**Hand-held repeating dispenser pipette**

**Who and why**
- Laboratory staff filling plates and tube racks need many equal doses from one filling.
- The tool must work by hand alone, ready after weeks in a drawer.

**What it must do**
- Draw a full tip in one movement, then give one equal dose per thumb press.
- Doses from 1 µL to 5 mL over the tip range; at least four dose sizes per tip.
- At least 40 of the smallest doses per filling, after priming.
- Give nothing, not a short dose, when less than a whole dose remains.
- Never release a tip that still holds liquid.

**Must fit: the trade's disposable syringe tips, 0.05 to 50 mL**
- Flange 23.8 to 24 mm across, 5 mm thick; barrel or adapter neck up to 20.5 mm.
- Piston end 6.5 to 7 mm across, standing 27 mm above the flange's underside when empty.
- Full volume takes 50 mm of piston travel; piston drag about 7 N.

**In the hand**
- Length up to 220 mm, body width up to 40 mm, mass up to 130 g.
- Dispensing: up to 15 N at the thumb, up to 16 mm of thumb travel.
- No other action above 40 N, including fitting the tip.
- The tip stays seated while it fills.

**Abuse loads**
- 20 N thumb press, 30 N filling pull, 0.5 N m on the dose selector.

**Environment**
- 5 to 40 °C; wiped with mild detergent or 70% ethanol; not autoclaved.
- Only the disposable tip touches the sample.

**Business**
- 20,000 a year.
- Factory cost aim: 20 euros. Processes and suppliers are open.

## Design

**What one millimetre is worth**

The tip fixes the scale. Full volume is 50 mm of piston travel, so 1 µL from a 0.05 mL tip is 2%, or 1 mm, and 5 mL from a 50 mL tip is 10%, or 5 mm. I need steps of 1 to 5 mm, and five settings follow naturally.

A screw and ratcheted nut could make those steps, but at 5 mm pitch a refill takes ten turns, and the brief wants one movement. A friction clutch on a smooth rod refills freely, but a slip of 0.05 mm is 5% of the smallest dose. I choose a toothed rack of 1 mm pitch, pushed by a pawl. Each dose is then a count of teeth.

**Keeping 50 mm of stroke inside 220 mm**

A pull rod through the top would stand 50 mm proud when the tip is full. On the body I work out below that makes 250 mm, which is too long. Instead a carriage slides inside the body, with a filling lever through a slot in the front. The length adds up as 16.5 mm for the dial's radius, 80 mm of mechanism, 50.5 mm of stroke, 45 mm from the carriage's lowered top to the flange seat, and 8 mm of foot: 200 mm.

The finger pulls 28 mm off the piston's axis, so the carriage could jam like a drawer. The limiting friction is bearing length over twice the offset. With only the carriage's 9.2 mm head under the cover that is 9.2/56 = 0.16, too low for plastic on plastic. Two shoes further down lengthen the bearing to 31 mm for filling, which gives 0.56. Emptying bears over 26 mm and gives 0.46. A sprung acetal pad holds the carriage where it is left.

**Choosing a dose without moving the end point**

The obvious way to set the dose is to shorten the lever's stroke with a movable stop. That stop, and so the dial, would carry the return spring and every flick of the lever. I prefer to keep the stroke constant and mask teeth. A steel tongue 0.3 mm thick lies on two smooth ledges beside the teeth. The pawl slides along it, drops off its edge, catches a tooth and pushes until its nose meets a fixed screw. Until the last dose, the tongue carries only the pawl's light spring.

A cam slot in the dial moves the tongue 1 mm for each 60 degrees. At its smallest radius, 5.5 mm, the slot climbs at only 10 degrees, and one degree of dial error moves the tongue 0.02 mm. A sprung ball marks the settings.

The tongue's edge stands 0.85 mm before the tooth to be caught, and I estimate that it may stray 0.45 mm each way before a tooth is gained or lost. Lever, pawl, frame and tongue all spend that margin. The cost aim rules out machining them to close limits, so the end stop is an M3 set screw, adjusted once and locked.

For the last dose, a lug on the rack runs under a ramp in the tongue and lifts it by up to 0.95 mm. The pawl finishes its push, and after its return the raised tongue keeps it off the teeth. The ramp moves with the setting, so the lockout suits every dose.

**Thumb lever**

The pawl must cover five teeth, the 0.85 mm lead and some run-up. Its pin sits 29.5 mm from the pivot and swings 14 degrees, which gives 7.2 mm. The thumb at 54 mm travels 13.2 mm, and the tab's end at 59 mm travels 14.4 mm. Piston and pad resist with about 9.5 N, so the thumb feels 9.5 × 29.5/54 = 5.2 N, plus up to 2.8 N of return spring: 8 N. I expect about 12 N against the stop.

A 20 N press puts 20 × 54/29.5 = 37 N on the rack. The pawl's slope turns 23 N of that backwards, so a cross bar stands 0.1 mm behind the rack.

**Holding the tip**

Axial loading would need a locking ring at the foot, which takes the dispensing force and adds a twist to every change. I load from the front into a U-shaped groove, whose fixed lower wall takes that force. A leaf spring presses the flange down with an estimated 17 N against 7 N of piston drag. A second spring clicks behind the rim.

Piston ends vary by 0.5 mm, so a rigid locking ring would be loose on one and stiff on another. I use two springy jaws with teeth, and a steel clip on a hinged lever that rides over them. I estimate 45 N per jaw on a 7 mm end and 30 N on 6.5 mm. Friction alone at 0.2 then holds 2 × 30 × 0.2 = 12 N, and the teeth add to that. Shutting takes about 2 × 45 × (0.14 + 0.2) × 17.5/33 = 16 N.

The clamp lever has D-shaped tails whose flats slide on guides in the shell. They can turn only past the guides' ends, at the bottom of the stroke. Once turned, they bar the way back up.

**Pieces and processes for 20,000 a year**

Left and right housing halves would put a seam through the flange seat. I split front from back, so that one ABS shell holds the whole groove, open along the mould's pull. An ABS cover closes the front.

Mechanism and dial sit on one inner bridge, so the housing's fit doesn't enter the dose. Die-cast zinc would be stiff, but its deck alone is about 5 cm³ and would add some 26 g, a fifth of the allowance. Nylon swells: 0.3% over the 69 mm from dial to end stop is 0.2 mm, nearly half my margin. The bridge becomes glass-filled PBT.

The rack is moulded in PPS with 40% glass, all 56 teeth in one mould face; a machined steel rack would strain the cost aim. The three levers are glass-filled nylon, where stiffness matters more than swelling. Carriage, dial and lid are acetal, for sliding and snapping. The pawl is metal injection moulded in 420 stainless and hardened. Flat springs and tongue are 301 spring strip, stamped and bent. Screws, ball and washers are bought. That makes twelve moulds, still to be priced for this volume.

**Putting it together**

The follower is riveted to the tongue, and pawl and spring are pinned into the thumb lever. Rack, tongue, lever and return spring go into the bridge, and the stop screw is set against a gauge. Clamp and filling lever join the carriage, which slides into the cover. The bridge is laid on, and the rack is screwed to the carriage. The tip springs are screwed into the shell, and six screws close the housing from the back. Detent, dial and lid go on last. Then interlock and lockout are tried and water doses weighed.

**Against the brief**

- By hand alone: met, with no battery or motor.
- Dose range and sizes: met, five settings of 1 to 5 mm, where four are asked.
- Equal doses: not shown. The brief gives no tolerance, so I must ask the buyer for one and sum the teeth's errors against it.
- Filling in one movement: met, 50.5 mm of travel for 50.
- Doses per filling: met, 50 steps of 1 mm less one for priming and one in reserve leave 48 of the smallest, against 40.
- No short last dose: to be tested on each unit. The lifted tongue pries at the pawl, and I estimate that 3.7 N on the tooth holds it. Without a tip that dose may slip.
- No release while liquid remains: narrowly missed. Guides that ended level with the tails' tops would let the clamp open within about 0.9 mm of the bottom, where nearly 2% of the filling may remain. Mine reach 0.5 mm further down, which leaves about 0.4 mm and up to 0.8%. Before release the tails must come free only against the bottom stop. How much longer the guides may be for that is to be tried on filled tips, since guides too long would lock an empty tip in. The model doesn't have that last length yet.
- Tip fit: the groove and jaws suit the stated sizes, with a 21 mm slot for the neck and teeth 5.7 mm apart for the piston end; to be tested on real tips.
- Length and width: met, 200 of 220 mm and 33 of 40 mm.
- Mass: estimated at 100 to 120 g; to be weighed.
- Thumb travel: met, 14.4 of 16 mm at the tab's end. Thumb force: about 12 N, to be tested.
- Other actions: fitting the tip is the worst, at an estimated 30 N; to be tested, as is the clamp.
- Tip seated while filling: 17 N against 7 N, to be tested. Suction adds 1 N per kPa on a 50 mL tip's 1000 mm² piston, so its filling speed must be worked out. A pull above 17 N lifts the flange about 0.45 mm, to two rails.
- Abuse loads: 20 N gives about 8 MPa in the lever's legs, and 30 N about 9 MPa in the filling lever's stem. At 0.5 N m the dial's stop peg sees 48 N and 15 MPa. The full load paths are to be tested.
- Environment: materials chosen for it, but ethanol can craze ABS under stress. Wiping is to be tested with the screws driven, and PBT must replace the ABS if it cracks. Dosing at 5 and 40 °C is to be tested too. Only the tip is wetted, as piston and barrel are its own: met.
- Cost: not costed; moulds, parts and assembly must be priced against 20 euros. The moulded rack and the single trimming screw serve it.

Two more weaknesses remain. The first stroke after filling takes up play and must be discarded, as the brief's priming allows. Play in the dial and cam leaves only about 0.3 mm of the tongue's margin each way, so every unit is weighed. That stays open: the tolerances of lever, pawl, bridge and tongue must be summed against it, and the cam fitted closer if they exceed it.

design.py (build123d, millimetres) builds the pieces and their assembly, and ends with product, the parts list, where each made piece names the folder of its shop programs. Its other words: bodies: what moves as one, the first standing still; joins: how the copies of a body hold; joints: a tree, each at 0 in the pose drawn; after: joints that move first; holds_by: the pair that keeps a setting, or hand, or load; loose: taken away before the rest moves; flexible: thin and springy; stops: copies that meet at the end of a range; followers: pushed along until they touch; springs: their two ends; order: each copy with the way it comes from, and how far; show: about six seconds of the product at work; prop: only held or worked on; pushed: stays until it is moved on; bends: pressed aside as the other moves; limbs: a latch, tab or flap that bends as part of its piece; yearly: how many are made in a year; spec: the ratings, loads, sizes and flows of such a product. Part 1 of 2:

FILE: design.py
"""x runs from the cover to the back of the shell, y from the dial toward the foot, z across.
The housing's origin is where the dial's axis meets the seam. Carriage retracted, clamp shut, setting 3."""
from functools import cache
from math import acos, asin, atan2, cos, degrees, hypot, radians, sin, sqrt, tan

from build123d import *


# Housing
WIDTH, FOOT, FRONT = 33, 183.5, -9
WALL, COVER_WALL = 2.5, 2
DRAFT, RIB_DRAFT = 1, 0.6
BACKS = [((18.5, -20), (31, 33), 12), ((31, 33), (37.5, 110), 10), ((39, 110), (21, FOOT), 14.5)]  # slope and radius of head, bulge and foot
EDGE_R, GRIP = 2.5, 15.5
HOLLOW = [(45, 17.5), (GRIP, 23.5), (GRIP, 42.5), (45, 49)]
RECESS = [(45, 59.5), (GRIP, 63.5), (GRIP, 159), (45, 171)]
SCOOP_R, FRONT_R = (11, 11, 12, 3.5), 1.5  # the four corners of hollow and recess; the front edges
FLUTES, FLUTE_Y, FLUTE_PITCH, FLUTE_R, FLUTE_DEPTH = 14, 76, 6.2, 3.5, 0.7
COVER_Y, COVER_CORNER = (6, 162), 4
HUMP_Y, HUMP_X = (30, 78), -14
LAP_Y, LAP_W, LAP_DEPTH = (20, 155), 30.2, 2  # tongue and rebate along the seam
SCREW_Y, SCREW_Z, SCREW_SEAT = (30, 76, 133), (11.5, 11.5, 12), 7  # case screws from the back
SMALL_CLEAR, SMALL_PILOT, LARGE_CLEAR, LARGE_PILOT = 2.4, 1.8, 3.1, 2.4  # holes for tapping screws 2.2 and 2.9
COLUMN_D, WELL_D, BOSS_REACH = 7.3, 4.8, 14.4  # the cover's bosses reach into its side walls
DOWEL_D, DOWEL_H = 4.2, 1.2  # two collars locate the bridge in the shell
SLOT_W, MOUTH_W, MOUTH_Y = 10, 15.6, 140.3
WINDOW_Y, WINDOW_W = (43, 62.3), 18.6
INDEX_Y, TICK_L, TICK_W, TICK_DEPTH = 18, 3, 0.8, 0.3
PLAY = 0.2

# Seat of the trade's syringe tip: flange 24 x 5, barrel or adapter neck to 20.5, piston end 7, 27 in all above the flange's underside
TIP_X, GROOVE_Y, BARREL_W, PISTON_D, PISTON_REACH, LEAD_IN = 3, (166, 175.5), 21, 7, 27.5, 1.2
FLANGE_D, FLANGE_T, BARREL_D, PISTON_H, TIP_OUT = 24, 5, 4.8, 27, 50  # a 0.5 mL tip, and its way out to the front
RAIL_X, RAIL_Y, RAIL_Z = -4, (168.2, 170.1), 12.7  # two rails stop the flange if the filling pull overcomes its spring
LEAF_AT, LEAF_T, LEAF_R = (18, 172.7), 0.4, 2.4  # flange spring's screw seat, strip and bend radius
LEAF_W, LEAF_ARM, LEAF_TAB, LEAF_WEB = 20.4, 2.6, 12, (-4, -8)
LEAF_LINE = [(-0.2, 2.4), (-0.2, -5.8), (-8.9, -5.8), (-15.6, -2), (-21.2, -7.8)]  # as it sits on a flange
LEAF_FREE = 9.5  # its root is bent so many degrees further than it sits
LATCH_T, LATCH_R, LATCH_W = 0.8, 3.2, 5  # the flange clicks in behind the latch's two noses, against the screw's head
LATCH_LINE = [(0.4, 0), (0.4, 5.2), (7.6, 12.4), (17, 12.3), (21, 10.35), (23.5, 11.15)]

# Bridge, rack and tongue
DECK_T, DECK_W, DECK_END, DECK_OPEN = 2.6, 27.6, 80, 73
CHEEK_IN, CHEEK_OUT, BAR_X, BAR_Y = 7, 9.4, (8.1, 11.4), (60, 66)
STOP_X, STOP_D, STOP_L = -1.5, 3, 10  # set screw that ends the pawl's stroke; it trims the teeth to the tongue's edge
PITCH, TOOTH, TEETH, CREST, RACK_BACK, RACK_W = 1, 0.5, 56, 4, 8, 7
RACK_FACE, TOOTH_W = CREST - 0.1, 5.4  # the teeth lie sunk between two smooth ledges, on which the tongue slides
STROKE, DOSES = 50.5, 50
SETTINGS, SETTING, LEAD = 5, 3, 0.85  # the tongue's edge stands LEAD before the flank that the pawl is to catch, and may stray 0.45 each way
TONGUE_T, TONGUE_W, TONGUE_X, TONGUE_FLAT, TONGUE_R, TONGUE_TAIL, RAMP = 0.3, 7, 0.1, 12.5, 1.2, 2.2, 55
TONGUE_TOP = RACK_FACE - 0.05 - TONGUE_T
LOCKOUT_H, LOCKOUT_W, LOCKOUT_LEAD = 1, 4.6, 0.8  # the lug stands LOCKOUT_LEAD short of the ramp's top where the last whole dose may begin
RACK_HEAD_Y, RACK_HEAD_W = (1.7, 8.5), 10
FOLLOWER_D, FOLLOWER_H, RIVET_D, RIVET_HEAD = 2, 2.8, 1.4, (2.4, 0.4)

# Dispensing lever and pawl
PIVOT, REST, SWING = (26, 53.5), 8, 14
TAB_W, TAB_END, TAB_CORNER, TAB_ROOT, TAB_TIP = 18, 59, 4, 4, 2.3
SHIELD_IN, SHIELD_R, SHIELD_L, SHIELD_W = 34, 37.6, 28, 21
LEG_IN, LEG_OUT, LEG_H, LEG_EYE = 4.4, 6.9, 4.5, 3.2
PIVOT_D, PIN_D, PRESS, RUN = 3, 2, 0.02, 0.2
PIVOT_L, PIN_L, CLAMP_PIN_L, KNURL_L = 18, 12.5, 14.5, 1.2  # one end of each pin is knurled up by 0.2, and bites into the plastic
SPRING_PIN_R, PAWL_R = 13, 29.5
PIN_FLOOR, PIN_PASS = -6, 2.25  # the spring pin slips through one leg and bottoms, knurl first, in the other
PAWL_TIP, PAWL_W, PAWL_LEDGE, PAWL_BELLY = (7.8, 12.5), 8.4, (4.8, 1.8), 1.05
PAWL_NOSE, BEAK_W, BEAK_ROOT = (1.2, 12.3), 4, 0.65  # the nose meets the stop screw nearly in line with the pin
RETURN_WIRE, RETURN_COIL, PAWL_WIRE, PAWL_COIL = 1.2, 2.5, 0.4, 1.5  # wire and mean coil radius

# Dial
DIAL_GAP, DIAL_RIBS, DIAL_BORE, LID_D, LID_T = 0.2, 56, 29.2, 30.5, 1.3
DIAL_H = -FRONT - DIAL_GAP
DIAL_FLOOR, HUB_H, POST_D, STEP, CAM_R, DIAL_PLAY = 2.4, 4, 6, 60, 7.5, 0.15
WASHER_D, WASHER_T = 9, 0.8  # ISO 7093 M3
DIAL_SWEEP, CAM_OVERRUN = (SETTINGS - 1) * STEP, 0.15  # the cam slot runs on by this share of a step, so that its ends carry no load
PEG_R, PEG_ANGLE, PEG_D, PEG_H = 10.5, 255, 3, 1.5  # the dial's end stop, in a groove of the bridge
DETENT_R, DETENT_ANGLE, BALL_D, DIMPLE_D = 12.3, 45, 3, 1.8
LUGS, LUG_ANGLE, LUG_H, BARB, SKIRT_H = 3, 15, 4.2, 0.5, 6  # the lid snaps under these
LID_SLIT, TAB_SPAN, KEY_W, NOTCH = 1.2, 22, 2.4, (4, 0.5)  # slits free a tab at each lug; a blade prises the lid off at the notch
POST_TOP = -DIAL_GAP - HUB_H - 0.1
COIL_D, COIL_WIRE, COIL_L = 3, 0.4, 6  # detent and drag springs as fitted

# Carriage, measured from its upper end
CARRIAGE_W, CARRIAGE_L, CARRIAGE_SPLIT, GATE_Z, SOCKET_L, GUIDE_PLAY = 15, 26, 2, -6, 9.2, 0.15
FLOOR, GUIDE_W = GRIP - WALL, 2.1
GUIDE_Z = (CARRIAGE_W + GUIDE_W) / 2
SHOE_X, SHOE_Y, SHOE_Z, SIDE_T = -1, (23.2, 31.3), 9.15, 1.9  # two shoes run under the cover, beside its mouth, and keep the carriage from cocking
STEM_Y, STEM_L, STEM_W = 5, 6.2, 9
PAD_Y, PAD_D, PAD_L, SPIGOT = 13, 4, 3, (2.15, 1.5)
PISTON_TOP = GROOVE_Y[1] - PISTON_REACH - DECK_END - STROKE
JAW_T, JAW_X, JAW_LINE = 1.2, (-1, 7), [(PISTON_TOP - 0.5, PISTON_D / 2 + 0.25), (22, PISTON_D / 2 + 0.25), (29, 3.3), (34.5, 3.3)]  # a jaw's inner face
JAW_TEETH, JAW_BITE, WEDGE_Y, WEDGE_L, WEDGE_Z = (31, 33), 0.45, 32, 2, 4.8  # the clip nips the empty jaws by 0.2; a piston spreads it to 0.7, and it presses with 45 N
WAVE_GAP, WAVE_T, WAVE_D = 0.6, 0.1, 5  # spring washer on the clamp's pin: fitted height, strip and outside
CLAMP_AT, CLAMP_OPEN, CLAMP_W, CLAMP_IN, CLAMP_OUT, CLAMP_EYE, EAR_R = (-3, 14.5), 83.5, 13, 5.4, 7.3, 3, 3.5
WAVE_SEAT = CLAMP_IN - WAVE_GAP - 0.05
YOKE_X, YOKE_Y = (-3.8, 0.5), (EAR_R + 0.3, 7.5)  # the bar between the clamp's cheeks, from its pin
TAIL_R, TAIL_FLAT, GUIDE_REACH = 4.8, 2, 0.5  # shut, the clamp's tails slide on the shell's guides; they can turn only past the guides' ends, and then bar the way back
CLIP_AT, CLIP_T, CLIP_R, CLIP_W = (-3.4, WEDGE_Y - CLAMP_AT[1]), 0.6, 2.4, 10  # spring clip in the clamp, from its pin
CLIP_LINE = [(0.3, 0), (0.3, 6.2), (9.7, 4.8), (12.2, 5.9)]

# Side outlines: the filling lever from the carriage's upper end, the clamp lever about its pin
FILL_TOP = [(-5, -15.1), (-5, 24), (-18.5, -8.8), (-30.5, -10), (-30.5, -14)]
FILL_UNDERSIDE = [(-13.4, -14.7), (-11.7, -8), (FRONT - 0.3, 0), (FRONT - 0.3, 11.4)]
CLAMP_FINGER = [(-6.3, 8.5), (-6.3, 21), (-10.3, 21.1), (-20.4, 34), (-23.3, 31.9), (-10, 8.5)]
CLAMP_NECK = [(YOKE_X[1], 5), (YOKE_X[1], 12.3), (CLIP_AT[0], 12.3), (CLIP_AT[0], 24.8), (-14.5, 25.7), (-9, 9), (YOKE_X[0], 9), (YOKE_X[0], 5)]


def turned(x, y, angle):
    return Vector(x, y).rotate(Axis.Z, angle)


def leg_edge(x):
    """Where the resting dispensing lever's legs cross depth x: the bridge's deck stops them there."""
    a, b = (Vector(PIVOT) + turned(u, -v, REST) for u, v in ((0, LEG_EYE), (-SHIELD_IN, LEG_H)))
    return a.Y + (b.Y - a.Y) * (x - a.X) / (b.X - a.X)


REST_STOP = leg_edge(DECK_T)
SPRING_PIN, PAWL_PIN, PAWL_PIN_END = (Vector(PIVOT) + turned(-r, 0, a) for r, a in ((SPRING_PIN_R, REST), (PAWL_R, REST), (PAWL_R, REST - SWING)))
PAWL_L = hypot(*PAWL_TIP)
PAWL_LIFT = degrees(asin(PAWL_TIP[0] / PAWL_L) - asin((TONGUE_TOP - PAWL_PIN.X) / PAWL_L))
PAWL_END = PAWL_PIN_END.Y + sqrt(PAWL_L**2 - (CREST + TOOTH - PAWL_PIN_END.X) ** 2)  # every dose ends here
STOP_Y = PAWL_PIN_END.Y + PAWL_NOSE[1]
TONGUE_L = PAWL_END - SETTING * PITCH - LEAD - CAM_R
DETENT_AT = (DETENT_R * sin(radians(DETENT_ANGLE)), DETENT_R * cos(radians(DETENT_ANGLE)))
BALL_X = sqrt(BALL_D**2 - DIMPLE_D**2) / 2 - DIAL_GAP
DETENT_SPRING_X = BALL_X + sqrt(BALL_D**2 - (COIL_D - 2 * COIL_WIRE) ** 2) / 2  # the ball sits in the end coil
CASE_SCREWS = [(y, side * z) for y, z in zip(SCREW_Y, SCREW_Z) for side in (1, -1)]
DOWELS = [(y, z) for y, z in CASE_SCREWS if y == SCREW_Y[1]]


def prism(outline, x0, x1, draft=RIB_DRAFT):
    """An outline in (y, z), drawn from depth x0 to x1 and narrowing by the draft."""
    way = 1 if x1 > x0 else -1
    with BuildPart() as part:
        with BuildSketch():
            add(outline)
        extrude(amount=abs(x1 - x0), taper=draft)
    return Plane((x0, 0, 0), (0, 1, 0), (way, 0, 0)) * part.part


def block(x0, x1, y0, y1, width, z=0, draft=RIB_DRAFT):
    """A drafted rib or pocket, at full size at depth x0."""
    with BuildSketch() as outline:
        with Locations(((y0 + y1) / 2, 0)):
            Rectangle(y1 - y0, width)
    return Pos(0, 0, z) * prism(outline.sketch, x0, x1, draft)


def post(x0, x1, y, z, d, draft=RIB_DRAFT):
    """A drafted boss or hole, at full size at depth x0."""
    with BuildSketch() as outline:
        Circle(d / 2)
    return Pos(0, y, z) * prism(outline.sketch, x0, x1, draft)


def hull(inset):
    """The shell's round-backed body, or with an inset the room in it."""
    start = FRONT if inset else 0
    half = WIDTH / 2 - inset - start * tan(radians(DRAFT))
    with BuildSketch() as plan:
        Circle(half)
        Rectangle(FOOT + 1, 2 * half, align=(Align.MIN, Align.CENTER))
    with BuildPart() as body:
        for (x0, y0), (x1, y1), radius in BACKS:
            with BuildPart():
                add(prism(plan.sketch, start, 45, DRAFT))
                add(across([(-20, y0), (x0 - inset, y0), (x1 - inset, y1), (-20, y1)], 2 * WIDTH), mode=Mode.INTERSECT)
                back = faces().sort_by(Axis.X)[-1]
                fillet([e for e in back.edges() if e.bounding_box().size.Y > 1], radius - inset)
    return body.part


def scoops(inset):
    """The finger hollow and the grip's recess, either side of the pivot bulge."""
    with BuildPart() as cuts:
        with BuildSketch():
            Polygon(*HOLLOW[::-1], align=None)
            Polygon(*RECESS[::-1], align=None)
            corners = vertices().group_by(Axis.X)[0].sort_by(Axis.Y)
            for corner, radius in zip(corners, SCOOP_R):
                fillet(vertices().sort_by_distance(corner)[0], radius)
            if inset:
                offset(amount=inset)
        extrude(amount=WIDTH, both=True)
    return cuts.part


def u_slot(width, y0, y1):
    """A round-bottomed notch about the tip's axis, open to the front."""
    half, mouth = width / 2, width / 2 + (TIP_X - FRONT + 1) * tan(radians(DRAFT))
    with BuildPart() as notch:
        with BuildSketch(Plane.XZ.offset(-y1)):
            with BuildLine():
                ThreePointArc((TIP_X, -half), (TIP_X + half, 0), (TIP_X, half))
                Polyline((TIP_X, half), (FRONT - 1, mouth), (FRONT - 1, -mouth), (TIP_X, -half))
            make_face()
        extrude(amount=y1 - y0)
    return notch.part


def flare(depth):
    """What a width gains over this depth by its draft."""
    return 2 * depth * tan(radians(RIB_DRAFT))


def across(points, width, eye=None):
    """A side outline in (x, y), with a round eye (centre, radius) if given, drawn evenly across."""
    with BuildPart() as part:
        with BuildSketch():
            with BuildLine():
                Polyline(*points, close=True)
            make_face()
            if eye:
                with Locations(eye[0]):
                    Circle(eye[1])
        extrude(amount=width / 2, both=True)
    return part.part


def cover_side(inset):
    """The cover's face with its hump over the dispensing lever, or with an inset the face under it."""
    front = FRONT + inset
    with BuildPart() as part:
        with BuildSketch():
            with BuildLine():
                ThreePointArc((front, HUMP_Y[0]), (HUMP_X + inset, sum(HUMP_Y) / 2), (front, HUMP_Y[1]))
                Polyline((front, HUMP_Y[1]), (front, FOOT), (DECK_T, FOOT), (DECK_T, 0), (front, 0), (front, HUMP_Y[0]))
            make_face()
            fillet(vertices().filter_by_position(Axis.Y, *HUMP_Y), 12 + inset)
        extrude(amount=WIDTH, both=True)
    return part.part


def foot_core():
    # Open recess in the foot's end, under the groove's lower wall; rounded, so that a wipe reaches all of it
    with BuildPart() as core:
        with BuildSketch(Plane.XZ.offset(-FOOT)):
            with Locations((FRONT + 4, 0)):
                Rectangle(23.5, WIDTH - 5, align=(Align.MIN, Align.CENTER))
            fillet(vertices().group_by(Axis.X)[-1], 12.5)
            fillet(vertices().group_by(Axis.X)[0], 2.5)
        extrude(amount=FOOT - GROOVE_Y[1] - WALL, taper=DRAFT)
        fillet(edges().group_by(Axis.Y)[0], 1.5)
    return core.part


@cache
def make_shell():
    trough = block(FRONT, 45, -20, COVER_Y[1], 2 * WIDTH)
    with BuildPart() as notch:  # where the cover lies
        add(trough)
        split(bisect_by=Plane.YZ, keep=Keep.BOTTOM)
        fillet(edges().filter_by(Axis.Z).group_by(Axis.X)[-1].sort_by(Axis.Y)[-1], COVER_CORNER)
    with BuildPart() as foot:  # the foot's side walls, in front of the seam
        add(block(0, FRONT, COVER_Y[1] - 10, FOOT + 1, WIDTH, draft=DRAFT))
        split(bisect_by=Plane.XZ.offset(-FOOT))
        fillet(faces().sort_by(Axis.X)[0].edges().filter_by(Axis.Y), FRONT_R)
        add(notch.part, mode=Mode.SUBTRACT)
    with BuildPart() as room:
        add(hull(WALL))
        add(scoops(WALL), mode=Mode.SUBTRACT)
        add(trough, mode=Mode.INTERSECT)
        add([post(20, DECK_T, y, z, COLUMN_D) for y, z in CASE_SCREWS], mode=Mode.SUBTRACT)
        add(block(30, DECK_T, -20, -11, 1.9), mode=Mode.SUBTRACT)  # ledge under the bridge
        for side in (1, -1):  # the carriage's guides and its lower stops
            add(block(20, 8, SCREW_Y[1], COVER_Y[1] + 1, GUIDE_W, side * GUIDE_Z), mode=Mode.SUBTRACT)
            add(block(20, 9, DECK_END + CARRIAGE_L + STROKE - 0.15, COVER_Y[1] + 1, 2.4, side * 7), mode=Mode.SUBTRACT)
    with BuildPart() as rails:
        add([block(20, RAIL_X, *RAIL_Y, 3.8, side * RAIL_Z) for side in (1, -1)])
        add(across([(RAIL_X - 1, RAIL_Y[1] - 1.5), (RAIL_X + 3, RAIL_Y[1] + 0.1), (RAIL_X - 1, RAIL_Y[1] + 0.1)], WIDTH), mode=Mode.SUBTRACT)
    with BuildPart() as groove:
        add(hull(WALL))
        add(block(FRONT, 45, *GROOVE_Y, WIDTH) + block(FRONT, 45, COVER_Y[1] + 1.5, GROOVE_Y[1] - 1, BARREL_W - 2)
            + across([(FRONT, GROOVE_Y[1] + LEAD_IN), (FRONT, GROOVE_Y[1] - 1), (FRONT + 1.5 * (LEAD_IN + 1), GROOVE_Y[1] - 1)], WIDTH), mode=Mode.INTERSECT)
        add(scoops(WALL), mode=Mode.SUBTRACT)
        add(block(30, LEAF_AT[0], LEAF_AT[1] - 3.5, GROOVE_Y[1] + 1, 5), mode=Mode.SUBTRACT)  # flange spring's seat
        add(rails.part, mode=Mode.SUBTRACT)
    with BuildPart() as shell:
        add(hull(0))
        add(scoops(0), mode=Mode.SUBTRACT)
        fillet(edges(Select.NEW), EDGE_R)
        with BuildSketch():  # flutes of the grip
            with Locations([(GRIP + FLUTE_R - FLUTE_DEPTH, FLUTE_Y + k * FLUTE_PITCH) for k in range(FLUTES)]):
                Circle(FLUTE_R)
        extrude(amount=WIDTH, both=True, mode=Mode.SUBTRACT)
        add(foot.part)
        fillet([e for e in faces().sort_by(Axis.Y)[-1].edges() if e.bounding_box().max.X > FRONT + 2], 1)
        add([room.part, groove.part], mode=Mode.SUBTRACT)
        add(u_slot(BARREL_W, COVER_Y[1] - 1, FOOT + 1), mode=Mode.SUBTRACT)
        add(block(FRONT, FRONT + LEAD_IN + 1, RAIL_Y[1], FOOT + 3, BARREL_W + 2 * LEAD_IN, draft=35), mode=Mode.SUBTRACT)  # the barrel's lead-in
        add(foot_core(), mode=Mode.SUBTRACT)
        add(block(0, DECK_T, LAP_Y[0] - PLAY, LAP_Y[1] + PLAY, LAP_W + PLAY, draft=0), mode=Mode.SUBTRACT)  # rebate for the cover
        for side in (1, -1):  # the guides stand high as far as the clamp is to stay shut, and end GUIDE_REACH below the tails' tops at the bottom of the stroke
            add(block(FLOOR, CLAMP_AT[0] + TAIL_FLAT + PLAY, DECK_END + 2, DECK_END + STROKE + CLAMP_AT[1] - TAIL_R + GUIDE_REACH, GUIDE_W - flare(20 - FLOOR), side * GUIDE_Z))
        add([post(20, SCREW_SEAT, y, z, WELL_D) for y, z in CASE_SCREWS], mode=Mode.SUBTRACT)
        add([post(DECK_T, SCREW_SEAT, y, z, SMALL_CLEAR, 0) for y, z in CASE_SCREWS], mode=Mode.SUBTRACT)
        add([post(DECK_T, DECK_T + DOWEL_H + PLAY, y, z, DOWEL_D + 0.1, 0) for y, z in DOWELS], mode=Mode.SUBTRACT)
        add(post(LEAF_AT[0], LEAF_AT[0] + 4.4, LEAF_AT[1], 0, SMALL_PILOT, 0), mode=Mode.SUBTRACT)
    return shell.part


def cover_openings():
    """The slider slot, which widens at the foot for the clamp, and the dispensing lever's window."""
    with BuildSketch() as outline:
        half = [(DECK_END + 1.5, SLOT_W / 2), (MOUTH_Y, SLOT_W / 2), (MOUTH_Y, MOUTH_W / 2), (COVER_Y[1] + 1, MOUTH_W / 2)]
        Polygon(*[(y, -z) for y, z in half], *half[::-1], align=None)
        fillet(vertices().group_by(Axis.X)[1], 1)
    return [prism(outline.sketch, FRONT + COVER_WALL, FRONT - 1, 0), block(FRONT - 1, HUMP_X - 1, *WINDOW_Y, WINDOW_W, draft=0)]


@cache
def make_cover():
    with BuildPart() as room:
        add(cover_side(COVER_WALL))
        add(block(DECK_T, -20, COVER_Y[0], FOOT, WIDTH - 2 * WALL + 0.1, draft=DRAFT), mode=Mode.INTERSECT)
        add(post(FRONT, DECK_T, 0, 0, WIDTH + 5), mode=Mode.SUBTRACT)
        add(block(-10, 0, SCREW_Y[0] - 0.7, SCREW_Y[0] + 0.7, 2 * SCREW_Z[0]), mode=Mode.SUBTRACT)  # keeps the tongue in its channel
        add([post(-12, 0 if y < DECK_END else DECK_T, y, z, 2 * (BOSS_REACH - abs(z))) for y, z in CASE_SCREWS], mode=Mode.SUBTRACT)
    with BuildPart() as cover:
        add(cover_side(0))
        add(block(0, -20, COVER_Y[0], COVER_Y[1] - 0.1, WIDTH, draft=DRAFT), mode=Mode.INTERSECT)
        fillet([e for e in edges() if e.bounding_box().max.X < FRONT + 1 and e.bounding_box().size.Y > 0.5], FRONT_R)
        fillet(edges().filter_by(Axis.Z).group_by(Axis.X)[-1].sort_by(Axis.Y)[-1], COVER_CORNER)
        add(post(FRONT, 0, 0, 0, WIDTH + 0.7), mode=Mode.SUBTRACT)  # bay of the dial
        add(block(0, LAP_DEPTH, *LAP_Y, LAP_W, draft=0))
        add([post(0, DECK_T, y, z, 2 * (BOSS_REACH - abs(z)) - 0.1) for y, z in CASE_SCREWS if y > DECK_END])
        add(room.part, mode=Mode.SUBTRACT)
        add(cover_openings(), mode=Mode.SUBTRACT)
        add([post(DECK_T, FRONT + COVER_WALL, y, z, SMALL_PILOT + 0.1) for y, z in CASE_SCREWS], mode=Mode.SUBTRACT)
        add(block(FRONT, FRONT + TICK_DEPTH, INDEX_Y, INDEX_Y + TICK_L, TICK_W, draft=0), mode=Mode.SUBTRACT)  # the dial's index
    return cover.part


def bridge_window():
    """The room between the bridge's cheeks; it opens both ways from the middle of the cross bar."""
    waist = sum(BAR_X) / 2
    front = block(0, waist, REST_STOP, DECK_OPEN, 2 * CHEEK_IN + flare(waist))
    stop = across([(0, leg_edge(0)), (DECK_T, REST_STOP), (DECK_T, REST_STOP + 1), (0, REST_STOP + 1)], 2 * CHEEK_IN)
    return front + stop, block(40, waist, 0, DECK_END, 2 * CHEEK_IN + flare(40 - waist))


@cache
def make_bridge(tapped=True):
    # Carries the dial and the lever's pivot and stops, and guides rack and tongue
    x, y = PIVOT
    with BuildPart() as bridge:
        add(across([(DECK_T, REST_STOP + 0.4), (x, y - LEG_EYE), (x, y + LEG_EYE), (BAR_X[1], BAR_Y[1]), (DECK_T, DECK_OPEN - 3)], WIDTH, (PIVOT, LEG_EYE)))
        add(block(DECK_T, 40, 0, DECK_END, 2 * CHEEK_OUT), mode=Mode.INTERSECT)
        with BuildSketch(Plane.YZ):
            Circle(DECK_W / 2)
            Rectangle(DECK_END, DECK_W, align=(Align.MIN, Align.CENTER))
        extrude(amount=DECK_T)
        add(bridge_window(), mode=Mode.SUBTRACT)
        add(block(*BAR_X, *BAR_Y, 2 * CHEEK_IN + 1, draft=0))  # backs the rack, and seats the return spring
        add(block(DECK_T, STOP_X - STOP_D, DECK_OPEN + 0.1, DECK_END - 0.1, 2 * STOP_D))  # the stop screw's boss
        for side in (1, -1):  # the rack's side guides, and two ledges that keep its lug off the deck
            add([block(DECK_T, RACK_BACK - 1, *run, 1.5, side * (RACK_W / 2 + 0.9)) for run in ((13, REST_STOP - 2), (DECK_OPEN + 1, DECK_END - 0.5))])
            add(block(DECK_T, RACK_FACE - 0.15, 2, REST_STOP - 2.5, 1.4, side * (TOOTH_W / 2 + 0.7)))
        add([post(DECK_T, DECK_T + DOWEL_H, y, z, DOWEL_D, 0) for y, z in DOWELS])
        add(block(0, DECK_T, DECK_END - 0.4, DECK_END + 1, 3, GATE_Z, draft=0), mode=Mode.SUBTRACT)  # clears the carriage's gate mark
        add(post(0, POST_TOP, 0, 0, POST_D, 0))
        add(post(-10, DECK_T, 0, 0, LARGE_PILOT, 0), mode=Mode.SUBTRACT)
        add(block(0, TONGUE_X + TONGUE_T + 0.1, POST_D / 2 + 0.1, REST_STOP + 1, TONGUE_W + 0.3, draft=0), mode=Mode.SUBTRACT)  # the tongue's channel
        add(block(0, 1.3, CAM_R - 3.5, CAM_R + 3.5, 2.8, draft=0), mode=Mode.SUBTRACT)  # room for the follower's rivet head
        with BuildSketch(Plane.YZ):  # groove for the dial's peg
            with BuildLine(mode=Mode.PRIVATE) as sweep_line:
                CenterArc((0, 0), PEG_R, 90 - PEG_ANGLE - DIAL_SWEEP / 2, DIAL_SWEEP)
            SlotArc(sweep_line.wire(), PEG_D + 2 * PLAY)
        extrude(amount=PEG_H + PLAY, mode=Mode.SUBTRACT)
        seat = DETENT_SPRING_X + COIL_L
        add(post(DECK_T, seat + 1.5, *DETENT_AT, 6))
        add(post(0, seat, *DETENT_AT, BALL_D + 0.3), mode=Mode.SUBTRACT)
        add([post(0, DECK_T + DOWEL_H, y, z, SMALL_CLEAR, 0) for y, z in CASE_SCREWS if y < DECK_END], mode=Mode.SUBTRACT)
        with Locations(PIVOT):
            Hole((PIVOT_D - PRESS) / 2)
        with Locations(SPRING_PIN):  # punch and anvil reach the spring pin through here
            Hole(PIN_D / 2 + 0.3)
        if tapped:
            with Locations(Plane((STOP_X, DECK_END, 0), z_dir=(0, 1, 0))):
                Hole(STOP_D / 2, DECK_END - STOP_Y)
    return bridge.part


@cache
def make_dispensing_lever():
    """About its pivot, pointing to -x."""
    gap = block(4, -TAB_END, -10, 10, 2 * LEG_IN + flare(SHIELD_IN + 4))
    with BuildPart() as tab:
        add(across([(-SHIELD_IN - 2, -TAB_ROOT), (-SHIELD_IN - 2, TAB_ROOT), (-TAB_END, TAB_TIP), (-TAB_END, -TAB_TIP)], WIDTH))
        add(block(-SHIELD_IN, -TAB_END - 1, -10, 10, TAB_W, draft=DRAFT), mode=Mode.INTERSECT)
        fillet(edges().filter_by(Axis.Y).group_by(Axis.X)[0], TAB_CORNER)
        fillet([e for f in faces().sort_by(SortBy.AREA)[-2:] for e in f.edges() if e.center().X < -SHIELD_IN - 3], 1.7)
    with BuildPart() as shield:  # closes the cover's window
        Cylinder(SHIELD_R, WIDTH)
        add(block(-SHIELD_IN, -TAB_END, -SHIELD_L / 2, SHIELD_L / 2, SHIELD_W), mode=Mode.INTERSECT)
    with BuildPart() as hollow:  # between the legs and on into the tab
        add(across([(4, -LEG_H), (4, LEG_H), (-SHIELD_IN, LEG_H + 1), (-SHIELD_IN, 1.9), (-54, 0.9), (-54, -0.9), (-SHIELD_IN, -1.9), (-SHIELD_IN, -LEG_H - 1)], WIDTH))
        add(gap, mode=Mode.INTERSECT)
    with BuildPart() as lever:
        add(across([(0, -LEG_EYE), (0, LEG_EYE), (-SHIELD_IN, LEG_H), (-SHIELD_IN, -LEG_H)], 2 * LEG_OUT, ((0, 0), LEG_EYE)))
        add([shield.part, tab.part])
        add(hollow.part, mode=Mode.SUBTRACT)
        Hole((PIVOT_D + RUN) / 2)
        with Locations((-PAWL_R, 0)):
            Hole((PIN_D - PRESS) / 2)
        with Locations((-SPRING_PIN_R, 0, LEG_OUT)):
            CounterBoreHole((PIN_D - PRESS) / 2, PIN_PASS / 2, LEG_OUT, LEG_OUT - PIN_FLOOR)
    return lever.part


@cache
def make_pawl():
    # About its pin, as it lies in a tooth
    (x, y), (ledge_x, ledge_z), (nose_x, nose_y) = PAWL_TIP, PAWL_LEDGE, PAWL_NOSE
    with BuildPart() as pawl:
        with BuildSketch():
            Polygon((x, y), (x - 1.8, y - 0.1), (4, nose_y - 0.5), (nose_x + 1, nose_y), PAWL_NOSE, (nose_x, 6.8), (-1.7, 1), (1.4, 1),
                    (x - PAWL_BELLY, y - 6.2), (x - PAWL_BELLY, y - BEAK_ROOT), (x, y - 0.1), align=None)
            Circle(2.1)
        extrude(amount=PAWL_W / 2, both=True, taper=0.5)
        with BuildSketch(Plane.XY.offset(-ledge_z)):  # room for the spring, whose inner leg bears on the ledge
            with Locations((ledge_x, 0)):
                Rectangle(10, 30, align=(Align.MAX, Align.CENTER))
        extrude(amount=-PAWL_W, mode=Mode.SUBTRACT)
        with Locations([(x - PAWL_BELLY - 0.1, 0, side * (PAWL_W + BEAK_W) / 2) for side in (1, -1)]):  # the beak passes between the rack's ledges
            Box(5, 30, PAWL_W, align=(Align.MIN, Align.CENTER, Align.CENTER), mode=Mode.SUBTRACT)
        Hole(PIN_D / 2 + 0.05)
    return pawl.part


def leg_spring(wire, coil, turns, first, last):
    """A wound spring between two leg tips, about its pin: wire, coil radius, pitch, wound angle, and each leg's root and tip."""
    start, end = (degrees(atan2(tip.Y, tip.X) + side * acos(coil / tip.length)) for tip, side in ((first, 1), (last, -1)))
    pitch, wound = wire + 0.05, (end - start) % 360 + 360 * turns
    rise = Vector(0, 0, pitch * wound / 720)
    return wire, coil, pitch, wound, [(turned(coil, 0, start) - rise, first - rise), (turned(coil, 0, end) + rise, last + rise)]


def wound_spring(wire, coil, pitch, wound, legs):
    root = legs[0][0]
    helix = Helix(pitch, -2 * root.Z, coil, center=(0, 0, root.Z)).rotate(Axis.Z, degrees(atan2(root.Y, root.X)))
    with BuildPart() as spring:
        with BuildSketch(Plane(helix @ 0, z_dir=helix % 0)):
            Circle(wire / 2)
        sweep(path=helix, is_frenet=True)
        for root, tip in legs:
            extrude(faces().filter_by(GeomType.PLANE).sort_by_distance(root)[0], (tip - root).length, dir=(tip - root).normalized())
    return spring.part


# The return spring bears under the spring pin and on the bridge's cross bar; the pawl spring on the shield and the pawl's ledge
RETURN_TIPS = (turned(-14.5, -RETURN_COIL, REST - degrees(asin((RETURN_COIL + (PIN_D + RETURN_WIRE) / 2) / SPRING_PIN_R))),
               Vector(sum(BAR_X) / 2, BAR_Y[0] - RETURN_WIRE / 2) - Vector(PIVOT))
PAWL_TIPS = (turned(PAWL_R - SHIELD_IN + PAWL_WIRE / 2, 8, REST), turned(PAWL_LEDGE[0] - PAWL_WIRE / 2, 9, PAWL_LIFT))
RETURN_SPRING, PAWL_SPRING = leg_spring(RETURN_WIRE, RETURN_COIL, 5, *RETURN_TIPS), leg_spring(PAWL_WIRE, PAWL_COIL, 2, *PAWL_TIPS)
PAWL_SPRING_Z = -PAWL_LEDGE[1] - 1.1


def make_return_spring():
    return wound_spring(*RETURN_SPRING)


def make_pawl_spring():
    return wound_spring(*PAWL_SPRING)


def strip(line, thickness, radius, width):
    """Sheet bent along a centre line in (x, y)."""
    with BuildPart() as part:
        with BuildSketch():
            with BuildLine():
                FilletPolyline(*line, radius=radius + thickness / 2)
            trace(line_width=thickness)
        extrude(amount=width / 2, both=True)
    return part.part


def both_arms(half):
    return [*((x, -y) for x, y in half[:0:-1]), *half[1:]]


def u_clip(half, thickness, radius, width):
    """A spring clip with this half centre line, from the screw hole in its back."""
    with BuildPart() as clip:
        add(strip(both_arms(half), thickness, radius, width))
        add(post(-1, 1, 0, 0, SMALL_CLEAR, 0), mode=Mode.SUBTRACT)
    return clip.part


def make_clamp_clip():
    # Rides up the jaws' wedges and keeps their teeth in the piston
    return u_clip(CLIP_LINE, CLIP_T, CLIP_R, CLIP_W)


def make_flange_latch():
    # Reaches round the tip's flange and holds it home
    return u_clip(LATCH_LINE, LATCH_T, LATCH_R, LATCH_W)


TONGUE_LINE = [(TONGUE_X + TONGUE_T / 2, -TONGUE_TAIL), (TONGUE_X + TONGUE_T / 2, TONGUE_L - TONGUE_FLAT - (TONGUE_TOP - TONGUE_X) / tan(radians(RAMP))),
               (TONGUE_TOP + TONGUE_T / 2, TONGUE_L - TONGUE_FLAT), (TONGUE_TOP + TONGUE_T / 2, TONGUE_L)]


def make_tongue():
    # Masks the teeth; the rack's lug lifts it by its ramp during the last whole dose. From its rivet hole
    with BuildPart() as tongue:
        add(strip(TONGUE_LINE, TONGUE_T, TONGUE_R, TONGUE_W))
        with Locations(Plane.YZ):
            Hole(RIVET_D / 2)
    return tongue.part


def make_follower_pin():
    # As riveted, its shoulder on z = 0
    with BuildPart() as pin:
        Cylinder(FOLLOWER_D / 2, FOLLOWER_H, align=(Align.CENTER, Align.CENTER, Align.MIN))
        Cylinder(RIVET_D / 2, TONGUE_T, align=(Align.CENTER, Align.CENTER, Align.MAX))
        with Locations((0, 0, -TONGUE_T)):
            Cylinder(RIVET_HEAD[0] / 2, RIVET_HEAD[1], align=(Align.CENTER, Align.CENTER, Align.MAX))
        fillet(edges().sort_by(Axis.Z)[-1], 0.2)
    return pin.part


@cache
def make_rack():
    # From the carriage's upper end
    flank = PAWL_END - DECK_END
    lug = flank - LEAD - TONGUE_FLAT - LOCKOUT_LEAD - DOSES * PITCH
    tail, middle = lug - 3, (CREST + RACK_BACK) / 2
    half = [(tail, LOCKOUT_W / 2 + 0.2), (lug, RACK_W / 2), (RACK_HEAD_Y[0], RACK_W / 2), (RACK_HEAD_Y[0], RACK_HEAD_W / 2), (RACK_HEAD_Y[1], RACK_HEAD_W / 2)]
    with BuildSketch() as plan:  # the head is keyed into the carriage; the tail tapers to find the bridge's guides
        Polygon(*[(y, -z) for y, z in half], *half[::-1], align=None)
    with BuildPart() as rack:
        add([prism(plan.sketch, middle, face) for face in (RACK_FACE, RACK_BACK)])
        add(across([(RACK_FACE - 0.1, tail - 0.1), (RACK_FACE + 0.8, tail - 0.1), (RACK_FACE - 0.1, lug + 0.5)], WIDTH), mode=Mode.SUBTRACT)
        add(across([(RACK_FACE + 1, tail + 0.3), (RACK_FACE - LOCKOUT_H, lug - 0.8), (RACK_FACE - LOCKOUT_H, lug), (RACK_FACE + 1, lug + 0.4)], LOCKOUT_W))
        with BuildSketch():
            with Locations((CREST, flank)):
                Rectangle(1, TEETH * PITCH, align=Align.MAX)
            with Locations([(CREST, flank - k * PITCH) for k in range(TEETH)]):
                Polygon((0, 0), (0, 0.2 - PITCH), (TOOTH, -0.02), align=None)  # the driving flank has 2 degrees of draft
        extrude(amount=TOOTH_W / 2, both=True, mode=Mode.SUBTRACT)
        add(post(RACK_FACE, RACK_BACK, STEM_Y, 0, LARGE_CLEAR, 0), mode=Mode.SUBTRACT)
    return rack.part


def jaws():
    # Two springy jaws, each with two V teeth for the piston and a wedge for the clip
    mid, inner = CARRIAGE_SPLIT, JAW_LINE[-1][1]
    teeth = [point for y in JAW_TEETH for point in ((y - JAW_BITE, inner), (y, inner - JAW_BITE), (y + JAW_BITE, inner))]
    with BuildSketch() as outline:
        Polygon(*JAW_LINE[:-1], *teeth, JAW_LINE[-1], *[(y, z + JAW_T) for y, z in JAW_LINE[::-1]], align=None)
        mirror(about=Plane.XZ)
    with BuildPart() as pair:
        add([prism(outline.sketch, mid, end) for end in JAW_X])
        add(block(JAW_X[0] - 0.1, mid - 0.2, JAW_LINE[1][0], 40, PISTON_D + 0.4, draft=20), mode=Mode.SUBTRACT)  # the piston's lead-in
        with BuildSketch(Plane.XZ.offset(-WEDGE_Y)):
            Polygon((JAW_X[0] + 0.1, inner + JAW_T - 0.1), (TIP_X + 3, inner + JAW_T - 0.1), (TIP_X + 1.5, WEDGE_Z - 0.05), (mid, WEDGE_Z), align=None)
            mirror(about=Plane.XZ)
        extrude(amount=WEDGE_L / 2, both=True)
    return pair.part


@cache
def make_carriage():
    # From its upper end
    mid, back, front = CARRIAGE_SPLIT, FLOOR - GUIDE_PLAY, FRONT + COVER_WALL + GUIDE_PLAY
    x, y = CLAMP_AT
    with BuildPart() as ears:
        add(across([(mid, SOCKET_L - 0.5), (mid, y + EAR_R), (x, y + EAR_R), (x - EAR_R, y), (x - EAR_R, SOCKET_L - 0.5)], WIDTH, (CLAMP_AT, EAR_R)))
        add(block(mid, -10, 0, CARRIAGE_L, 2 * (CLAMP_IN - PLAY)), mode=Mode.INTERSECT)
        add(block(-10, mid, 0, CARRIAGE_L, PISTON_D + 0.6), mode=Mode.SUBTRACT)
        with Locations((x, y, CLAMP_IN)):  # the pocket holds the spring washer while the clamp goes on
            CounterBoreHole((PIN_D + RUN) / 2, WAVE_D / 2 + 0.1, CLAMP_IN - WAVE_SEAT)
    with BuildPart() as carriage:
        add([block(mid, back, 0, PISTON_TOP, CARRIAGE_W), block(mid, front, 0, SOCKET_L, CARRIAGE_W), ears.part, jaws()])
        add(block(mid, JAW_X[0] - 0.2, PISTON_TOP - 1.6, PISTON_TOP, PISTON_D + 2))  # backs the piston's end
        for side in (1, -1):  # side walls, on which the shut clamp rests, and a post with a shoe on each
            wall = side * (CARRIAGE_W - SIDE_T) / 2
            add([block(mid, end, start, CARRIAGE_L, SIDE_T, wall) for end, start in ((back, PISTON_TOP - 1), (x + YOKE_X[1], y + YOKE_Y[0]), (front, SHOE_Y[0]))])
            add(block(SHOE_X, front, *SHOE_Y, SHOE_Z - CLAMP_OUT - 0.1, side * (SHOE_Z + CLAMP_OUT + 0.1) / 2))
        add(block(front, mid, STEM_Y - STEM_L / 2 - PLAY, STEM_Y + STEM_L / 2 + PLAY, STEM_W + 2 * PLAY), mode=Mode.SUBTRACT)  # socket of the filling lever
        add([block(back, RACK_FACE, RACK_HEAD_Y[0] - 0.15, RACK_HEAD_Y[1] + 0.1, RACK_HEAD_W + 2 * PLAY), block(back, RACK_FACE, -1, STEM_Y, RACK_W + 2 * PLAY)], mode=Mode.SUBTRACT)  # seat of the rack
        add(post(mid, CREST, STEM_Y, 0, LARGE_CLEAR, 0), mode=Mode.SUBTRACT)
        add(block(back, CREST, RACK_HEAD_Y[1] + 1.7, PISTON_TOP - 1.7, CARRIAGE_W - 3.4), mode=Mode.SUBTRACT)
        add(post(CREST, back, PAD_Y, 0, PAD_D + 3))
        add(post(back, CREST, PAD_Y, 0, PAD_D + 0.3), mode=Mode.SUBTRACT)  # bore of the drag pad
    return carriage.part


@cache
def make_filling_lever():
    """From the carriage's upper end."""
    with BuildPart() as hollow:
        add(across([(-5, -12.9), (-23, -12.3), (-23, -11.1), (-17, -10.4), (-12.2, 1), (-5, 1.2)], WIDTH))
        add(block(-5, -30, -20, 10, TAB_W - 4), mode=Mode.INTERSECT)
    with BuildPart() as lever:
        with BuildSketch():
            Polygon(*FILL_TOP, align=None)
            fillet(vertices().sort_by_distance(FILL_TOP[2])[0], 3)
        extrude(amount=WIDTH, both=True)
        add(block(-5, -40, -20, 30, TAB_W + 0.2, draft=DRAFT), mode=Mode.INTERSECT)
        fillet(edges().filter_by(Axis.Y).group_by(Axis.X)[0], TAB_CORNER)
        fillet([e for e in edges() if e.center().X < -6 and abs(e.center().Z) > TAB_W / 2 - 1 and e.length > 4.5], 1.6)
        add(across([(FILL_UNDERSIDE[0][0], -20), *FILL_UNDERSIDE, (-20, 11.4), (-20, 30), (0, 30), (0, -20)], WIDTH), mode=Mode.SUBTRACT)
        add(hollow.part, mode=Mode.SUBTRACT)
        add(block(FRONT - 0.3, CARRIAGE_SPLIT, STEM_Y - STEM_L / 2 - 0.1, STEM_Y + STEM_L / 2 + 0.1, STEM_W + PLAY))  # stem
        add(post(CARRIAGE_SPLIT, FRONT, STEM_Y, 0, LARGE_PILOT + 0.1), mode=Mode.SUBTRACT)
    return lever.part


def clamp_hollow():
    # The room between the clamp's cheeks with its lead-in, the cores in its neck, and the clip's screw hole
    with BuildPart() as core:
        add(across([(1, 9.8), (-8.7, 10), (-15.6, 22.8), (1, 23.1)], WIDTH))
        add(block(1, -20, 0, 30, 5.6), mode=Mode.INTERSECT)
        add(block(-20, 1.5, CLIP_AT[1] - 2.6, CLIP_AT[1] + 2.6, CLAMP_W), mode=Mode.SUBTRACT)
    room = block(6, -5, -7, YOKE_Y[0] + 0.1, 2 * CLAMP_IN + flare(5)) + block(3.2, 0.5, -7, YOKE_Y[0], 2 * CLAMP_IN + 1.4, draft=15)
    return room, core.part, post(1, CLIP_AT[0] - 7, CLIP_AT[1], 0, SMALL_PILOT + 0.1, 0)


@cache
def make_clamp_lever():
    """About its pin."""
    with BuildPart() as clamp:
        with BuildSketch():
            Polygon(*CLAMP_FINGER, align=None)
            fillet(vertices().filter_by_position(Axis.X, -30, -9), 0.9)
        extrude(amount=CLAMP_W / 2, both=True, taper=RIB_DRAFT)
        fillet(edges().group_by(Axis.Z)[0] + edges().group_by(Axis.Z)[-1], 0.7)
        with BuildSketch():
            Polygon(*CLAMP_NECK, align=None)
        mirror(extrude(amount=SLOT_W / 2 - 0.3, taper=RIB_DRAFT), Plane.XY)
        with BuildSketch():  # yoke and eyes
            with Locations((YOKE_X[0], 0)):
                Rectangle(YOKE_X[1] - YOKE_X[0], YOKE_Y[1], align=Align.MIN)
            Circle(CLAMP_EYE)
        extrude(amount=CLAMP_OUT, both=True, taper=RIB_DRAFT)
        with BuildSketch():  # tails
            Circle(TAIL_R)
            with Locations((YOKE_X[0], 0)):
                Rectangle(TAIL_FLAT - YOKE_X[0], TAIL_R + 1, align=(Align.MIN, Align.MAX), mode=Mode.INTERSECT)
            Polygon((YOKE_X[0], 0), (TAIL_FLAT, 0), (TAIL_FLAT, 2), (-2, 3), align=None)
        extrude(amount=SHOE_Z, both=True, taper=RIB_DRAFT)
        add(clamp_hollow(), mode=Mode.SUBTRACT)
        Hole((PIN_D - PRESS) / 2)
        with Locations((0, 0, SHOE_Z)):  # the pin's knurl passes freely through the near tail
            Hole(PIN_PASS / 2, SHOE_Z - CLAMP_OUT)
    return clamp.part


def setting_angle(n):
    return 90 - (n - SETTING) * STEP


def cam_point(n, out, along=0):
    """Beside the follower's place in the dial at setting n."""
    return turned(CAM_R - (n - SETTING) * PITCH + out, along, setting_angle(n))


def lug_windows():
    # Openings in the dial's floor, through which the mould forms the lugs' undersides
    with BuildPart() as windows:
        with BuildSketch():
            with PolarLocations(DIAL_BORE / 2 - 0.5, LUGS, LUG_ANGLE):
                Rectangle(1.4, 3.4)
        extrude(amount=DIAL_H - LUG_H, taper=RIB_DRAFT)
    return windows.part

@cache
def make_dial():
    """Underside on z = 0; the follower stands on +y."""
    bore, hub, half = DIAL_BORE / 2, (POST_D + DIAL_PLAY) / 2, (FOLLOWER_D + DIAL_PLAY) / 2
    marks = [1 - CAM_OVERRUN, *range(2, SETTINGS), SETTINGS + CAM_OVERRUN]
    with BuildPart() as dial:
        with BuildSketch(Plane.XZ):
            Polygon((hub, 0), (WIDTH / 2 - 0.1, 0), (WIDTH / 2, DIAL_H - 0.5), (WIDTH / 2 - 0.5, DIAL_H), (bore, DIAL_H),
                    (bore - 0.07, DIAL_FLOOR), (4.3, DIAL_FLOOR), (4.25, HUB_H), (hub + 0.04, HUB_H), align=None)
        revolve(axis=Axis.Z)
        with PolarLocations(WIDTH / 2 + 0.05, DIAL_RIBS):
            Cylinder(0.55, 2 * DIAL_H + 1, rotation=(0, 0.7, 0), mode=Mode.SUBTRACT)
        with BuildSketch():  # cam slot: one tooth for each setting
            with BuildLine():
                for a, b in zip(marks, marks[1:]):
                    for wall in (half, -half):
                        ThreePointArc(cam_point(a, wall), cam_point((a + b) / 2, wall), cam_point(b, wall))
                for n, way in ((marks[0], half), (marks[-1], -half)):
                    ThreePointArc(cam_point(n, half), cam_point(n, 0, way), cam_point(n, -half))
            make_face()
            with Locations([turned(DETENT_R, 0, setting_angle(n) - 90 + DETENT_ANGLE) for n in range(1, SETTINGS + 1)]):
                Circle(DIMPLE_D / 2)
        extrude(amount=DIAL_FLOOR, mode=Mode.SUBTRACT)
        with BuildSketch(Plane.XY.offset(DIAL_FLOOR)):  # key for the lid
            with Locations((-bore, 0)):
                Rectangle(2.6, KEY_W - PLAY)
        extrude(amount=4.6, taper=RIB_DRAFT)
        with Locations((-bore, 0, DIAL_H)):  # prising notch
            Box(5, NOTCH[0], 2 * NOTCH[1], mode=Mode.SUBTRACT)
        with BuildSketch(Plane.XY.offset(DIAL_H - LUG_H)):
            with PolarLocations(bore, LUGS, LUG_ANGLE):
                Rectangle(2 * BARB, 3)
        extrude(amount=LUG_H, taper=RIB_DRAFT)
        add(lug_windows(), mode=Mode.SUBTRACT)
        with Locations(turned(PEG_R, 0, PEG_ANGLE)):
            Cylinder(PEG_D / 2, PEG_H, align=(Align.CENTER, Align.CENTER, Align.MAX))
    return dial.part


def lid_disc():
    """The lid with its beaded skirt, unslit."""
    skirt, ledge = DIAL_BORE / 2 - BARB - 0.1, 0.05 - LUG_H
    with BuildPart() as disc:
        with BuildSketch(Plane.XZ):
            Polygon((0, 0), (skirt - 1.1, 0), (skirt - 1, -SKIRT_H), (skirt - 0.1, -SKIRT_H), (skirt + BARB, ledge - 0.8), (skirt + BARB, ledge - BARB), (skirt, ledge), (skirt, 0),
                    (LID_D / 2, 0), (LID_D / 2, LID_T), (0, LID_T), align=None)
            fillet(vertices().group_by(Axis.Y)[-1].sort_by(Axis.X)[-1], 0.4)
        revolve(axis=Axis.Z)
    return disc.part


@cache
def make_dial_lid():
    """Underside on z = 0; it hides the dial's screw."""
    below = (Align.CENTER, Align.CENTER, Align.MAX)
    with BuildPart() as lid:
        add(lid_disc())
        for side in (1, -1):  # three narrow tabs
            with PolarLocations(DIAL_BORE / 2, LUGS, LUG_ANGLE + side * TAB_SPAN / 2):
                Box(5, LID_SLIT, SKIRT_H, align=below, mode=Mode.SUBTRACT)
        with Locations((-DIAL_BORE / 2, 0)):  # takes the dial's key
            Box(5, KEY_W, SKIRT_H, align=below, mode=Mode.SUBTRACT)
        with Locations((0, 0, LID_T)):
            with PolarLocations(LID_D / 2 - TICK_L, SETTINGS, setting_angle(SETTINGS), STEP * SETTINGS):
                Box(TICK_L, TICK_W, 2 * TICK_DEPTH, mode=Mode.SUBTRACT)  # ticks of the five settings
    return lid.part


def make_flange_spring():
    """Two arms press the tip's flange on the groove's lower wall. From its screw seat."""
    with BuildPart() as leaf:
        add(strip(LEAF_LINE, LEAF_T, LEAF_R, LEAF_W))
        add(block(LEAF_WEB[1], -30, -10, 10, LEAF_W - 2 * LEAF_ARM, draft=0), mode=Mode.SUBTRACT)
        add([block(1, LEAF_WEB[0], -10, 10, LEAF_W, side * (LEAF_W + LEAF_TAB) / 2, draft=0) for side in (1, -1)], mode=Mode.SUBTRACT)
        add(post(1, -1, 0, 0, SMALL_CLEAR, 0), mode=Mode.SUBTRACT)
    return leaf.part


def make_syringe_tip():
    # The end of a tip that lies in the handle, from its flange's underside, with the piston pushed home
    with BuildPart() as tip:
        Cylinder(FLANGE_D / 2, FLANGE_T, align=(Align.CENTER, Align.CENTER, Align.MIN))
        Cylinder(PISTON_D / 2, PISTON_H, align=(Align.CENTER, Align.CENTER, Align.MIN))
        Cylinder(BARREL_D / 2, FOOT - GROOVE_Y[1], align=(Align.CENTER, Align.CENTER, Align.MAX))
    return tip.part


def make_drag_pad():
    # Rubs on the shell's floor, so that the carriage stays where it is left
    with BuildPart() as pad:
        Cylinder(PAD_D / 2, PAD_L, align=(Align.CENTER, Align.CENTER, Align.MIN))
        chamfer(edges().sort_by(Axis.Z)[-1], 0.3)
        Cylinder(SPIGOT[0] / 2, SPIGOT[1], align=(Align.CENTER, Align.CENTER, Align.MAX))  # plugs into its spring
    return pad.part


def make_coil_spring():
    with BuildPart() as spring:
        with BuildSketch():
            Circle(COIL_D / 2)
            Circle(COIL_D / 2 - COIL_WIRE, mode=Mode.SUBTRACT)
        extrude(amount=COIL_L)
    return spring.part


def make_screw(d, length):
    head, high = {2.2: (4.2, 1.8), 2.9: (5.5, 2.4)}[d]
    with BuildPart() as screw:
        with BuildSketch(Plane.XZ):
            Polygon((0, -length), (0.1 * d, -length), (d / 2, 0.8 * d - length), (d / 2, 0), (head / 2, 0), (head / 2, 0.6 * high), (head / 3, high), (0, high), align=None)
        revolve(axis=Axis.Z)
        with BuildSketch(Plane.XY.offset(high)):
            Rectangle(d, d / 4)
            Rectangle(d / 4, d)
        extrude(amount=-0.6 * high, mode=Mode.SUBTRACT)
    return screw.part


def make_stop_screw():
    # ISO 4026, from its socket end; set on a gauge rack and locked with varnish
    with BuildPart() as screw:
        Cylinder(STOP_D / 2, STOP_L, align=(Align.CENTER, Align.CENTER, Align.MAX))
        chamfer(edges().sort_by(Axis.Z)[0], 0.35)
        with BuildSketch():
            RegularPolygon(STOP_D / 4, 6, major_radius=False)
        extrude(amount=-2, mode=Mode.SUBTRACT)
    return screw.part


def make_pin(d, length):
    with BuildPart() as pin:
        Cylinder(d / 2, length)
        chamfer(edges().filter_by(GeomType.CIRCLE), d / 10)
    return pin.part


def make_washer():
    with BuildPart() as washer:
        Cylinder(WASHER_D / 2, WASHER_T, align=(Align.CENTER, Align.CENTER, Align.MIN))
        Hole(1.6)
    return washer.part


def make_wave_washer():
    # As fitted; its friction keeps the clamp open or shut when no tip is in
    with BuildPart() as washer:
        with BuildSketch(Plane.XZ):
            with BuildLine():
                ThreePointArc((-WAVE_D / 2 - 0.1, 0), (0, WAVE_GAP - WAVE_T / 2), (WAVE_D / 2 + 0.1, 0))
            trace(line_width=WAVE_T)
        extrude(amount=WAVE_D, both=True)
        Cylinder(WAVE_D / 2, WAVE_D, mode=Mode.INTERSECT)
        Hole((PIN_D + RUN) / 2)
    return washer.part


def make_ball():
    with BuildPart() as ball:
        Sphere(BALL_D / 2)
    return ball.part


def at(x, y, z=0):
    return [x, y, z + WIDTH / 2]


def place(x=0, y=0, z=0):
    return Pos(*at(x, y, z))


TO_FRONT, TO_BACK = Rot(0, -90, 0), Rot(0, 90, 0)
CLAMP_PIN = (CLAMP_AT[0], DECK_END + CLAMP_AT[1])
CLIP_SEAT = (CLAMP_AT[0] + CLIP_AT[0], DECK_END + WEDGE_Y)
TIP_SEAT = (TIP_X, GROOVE_Y[1] - flare(FLANGE_D) / 2)  # the groove's lower wall has draft
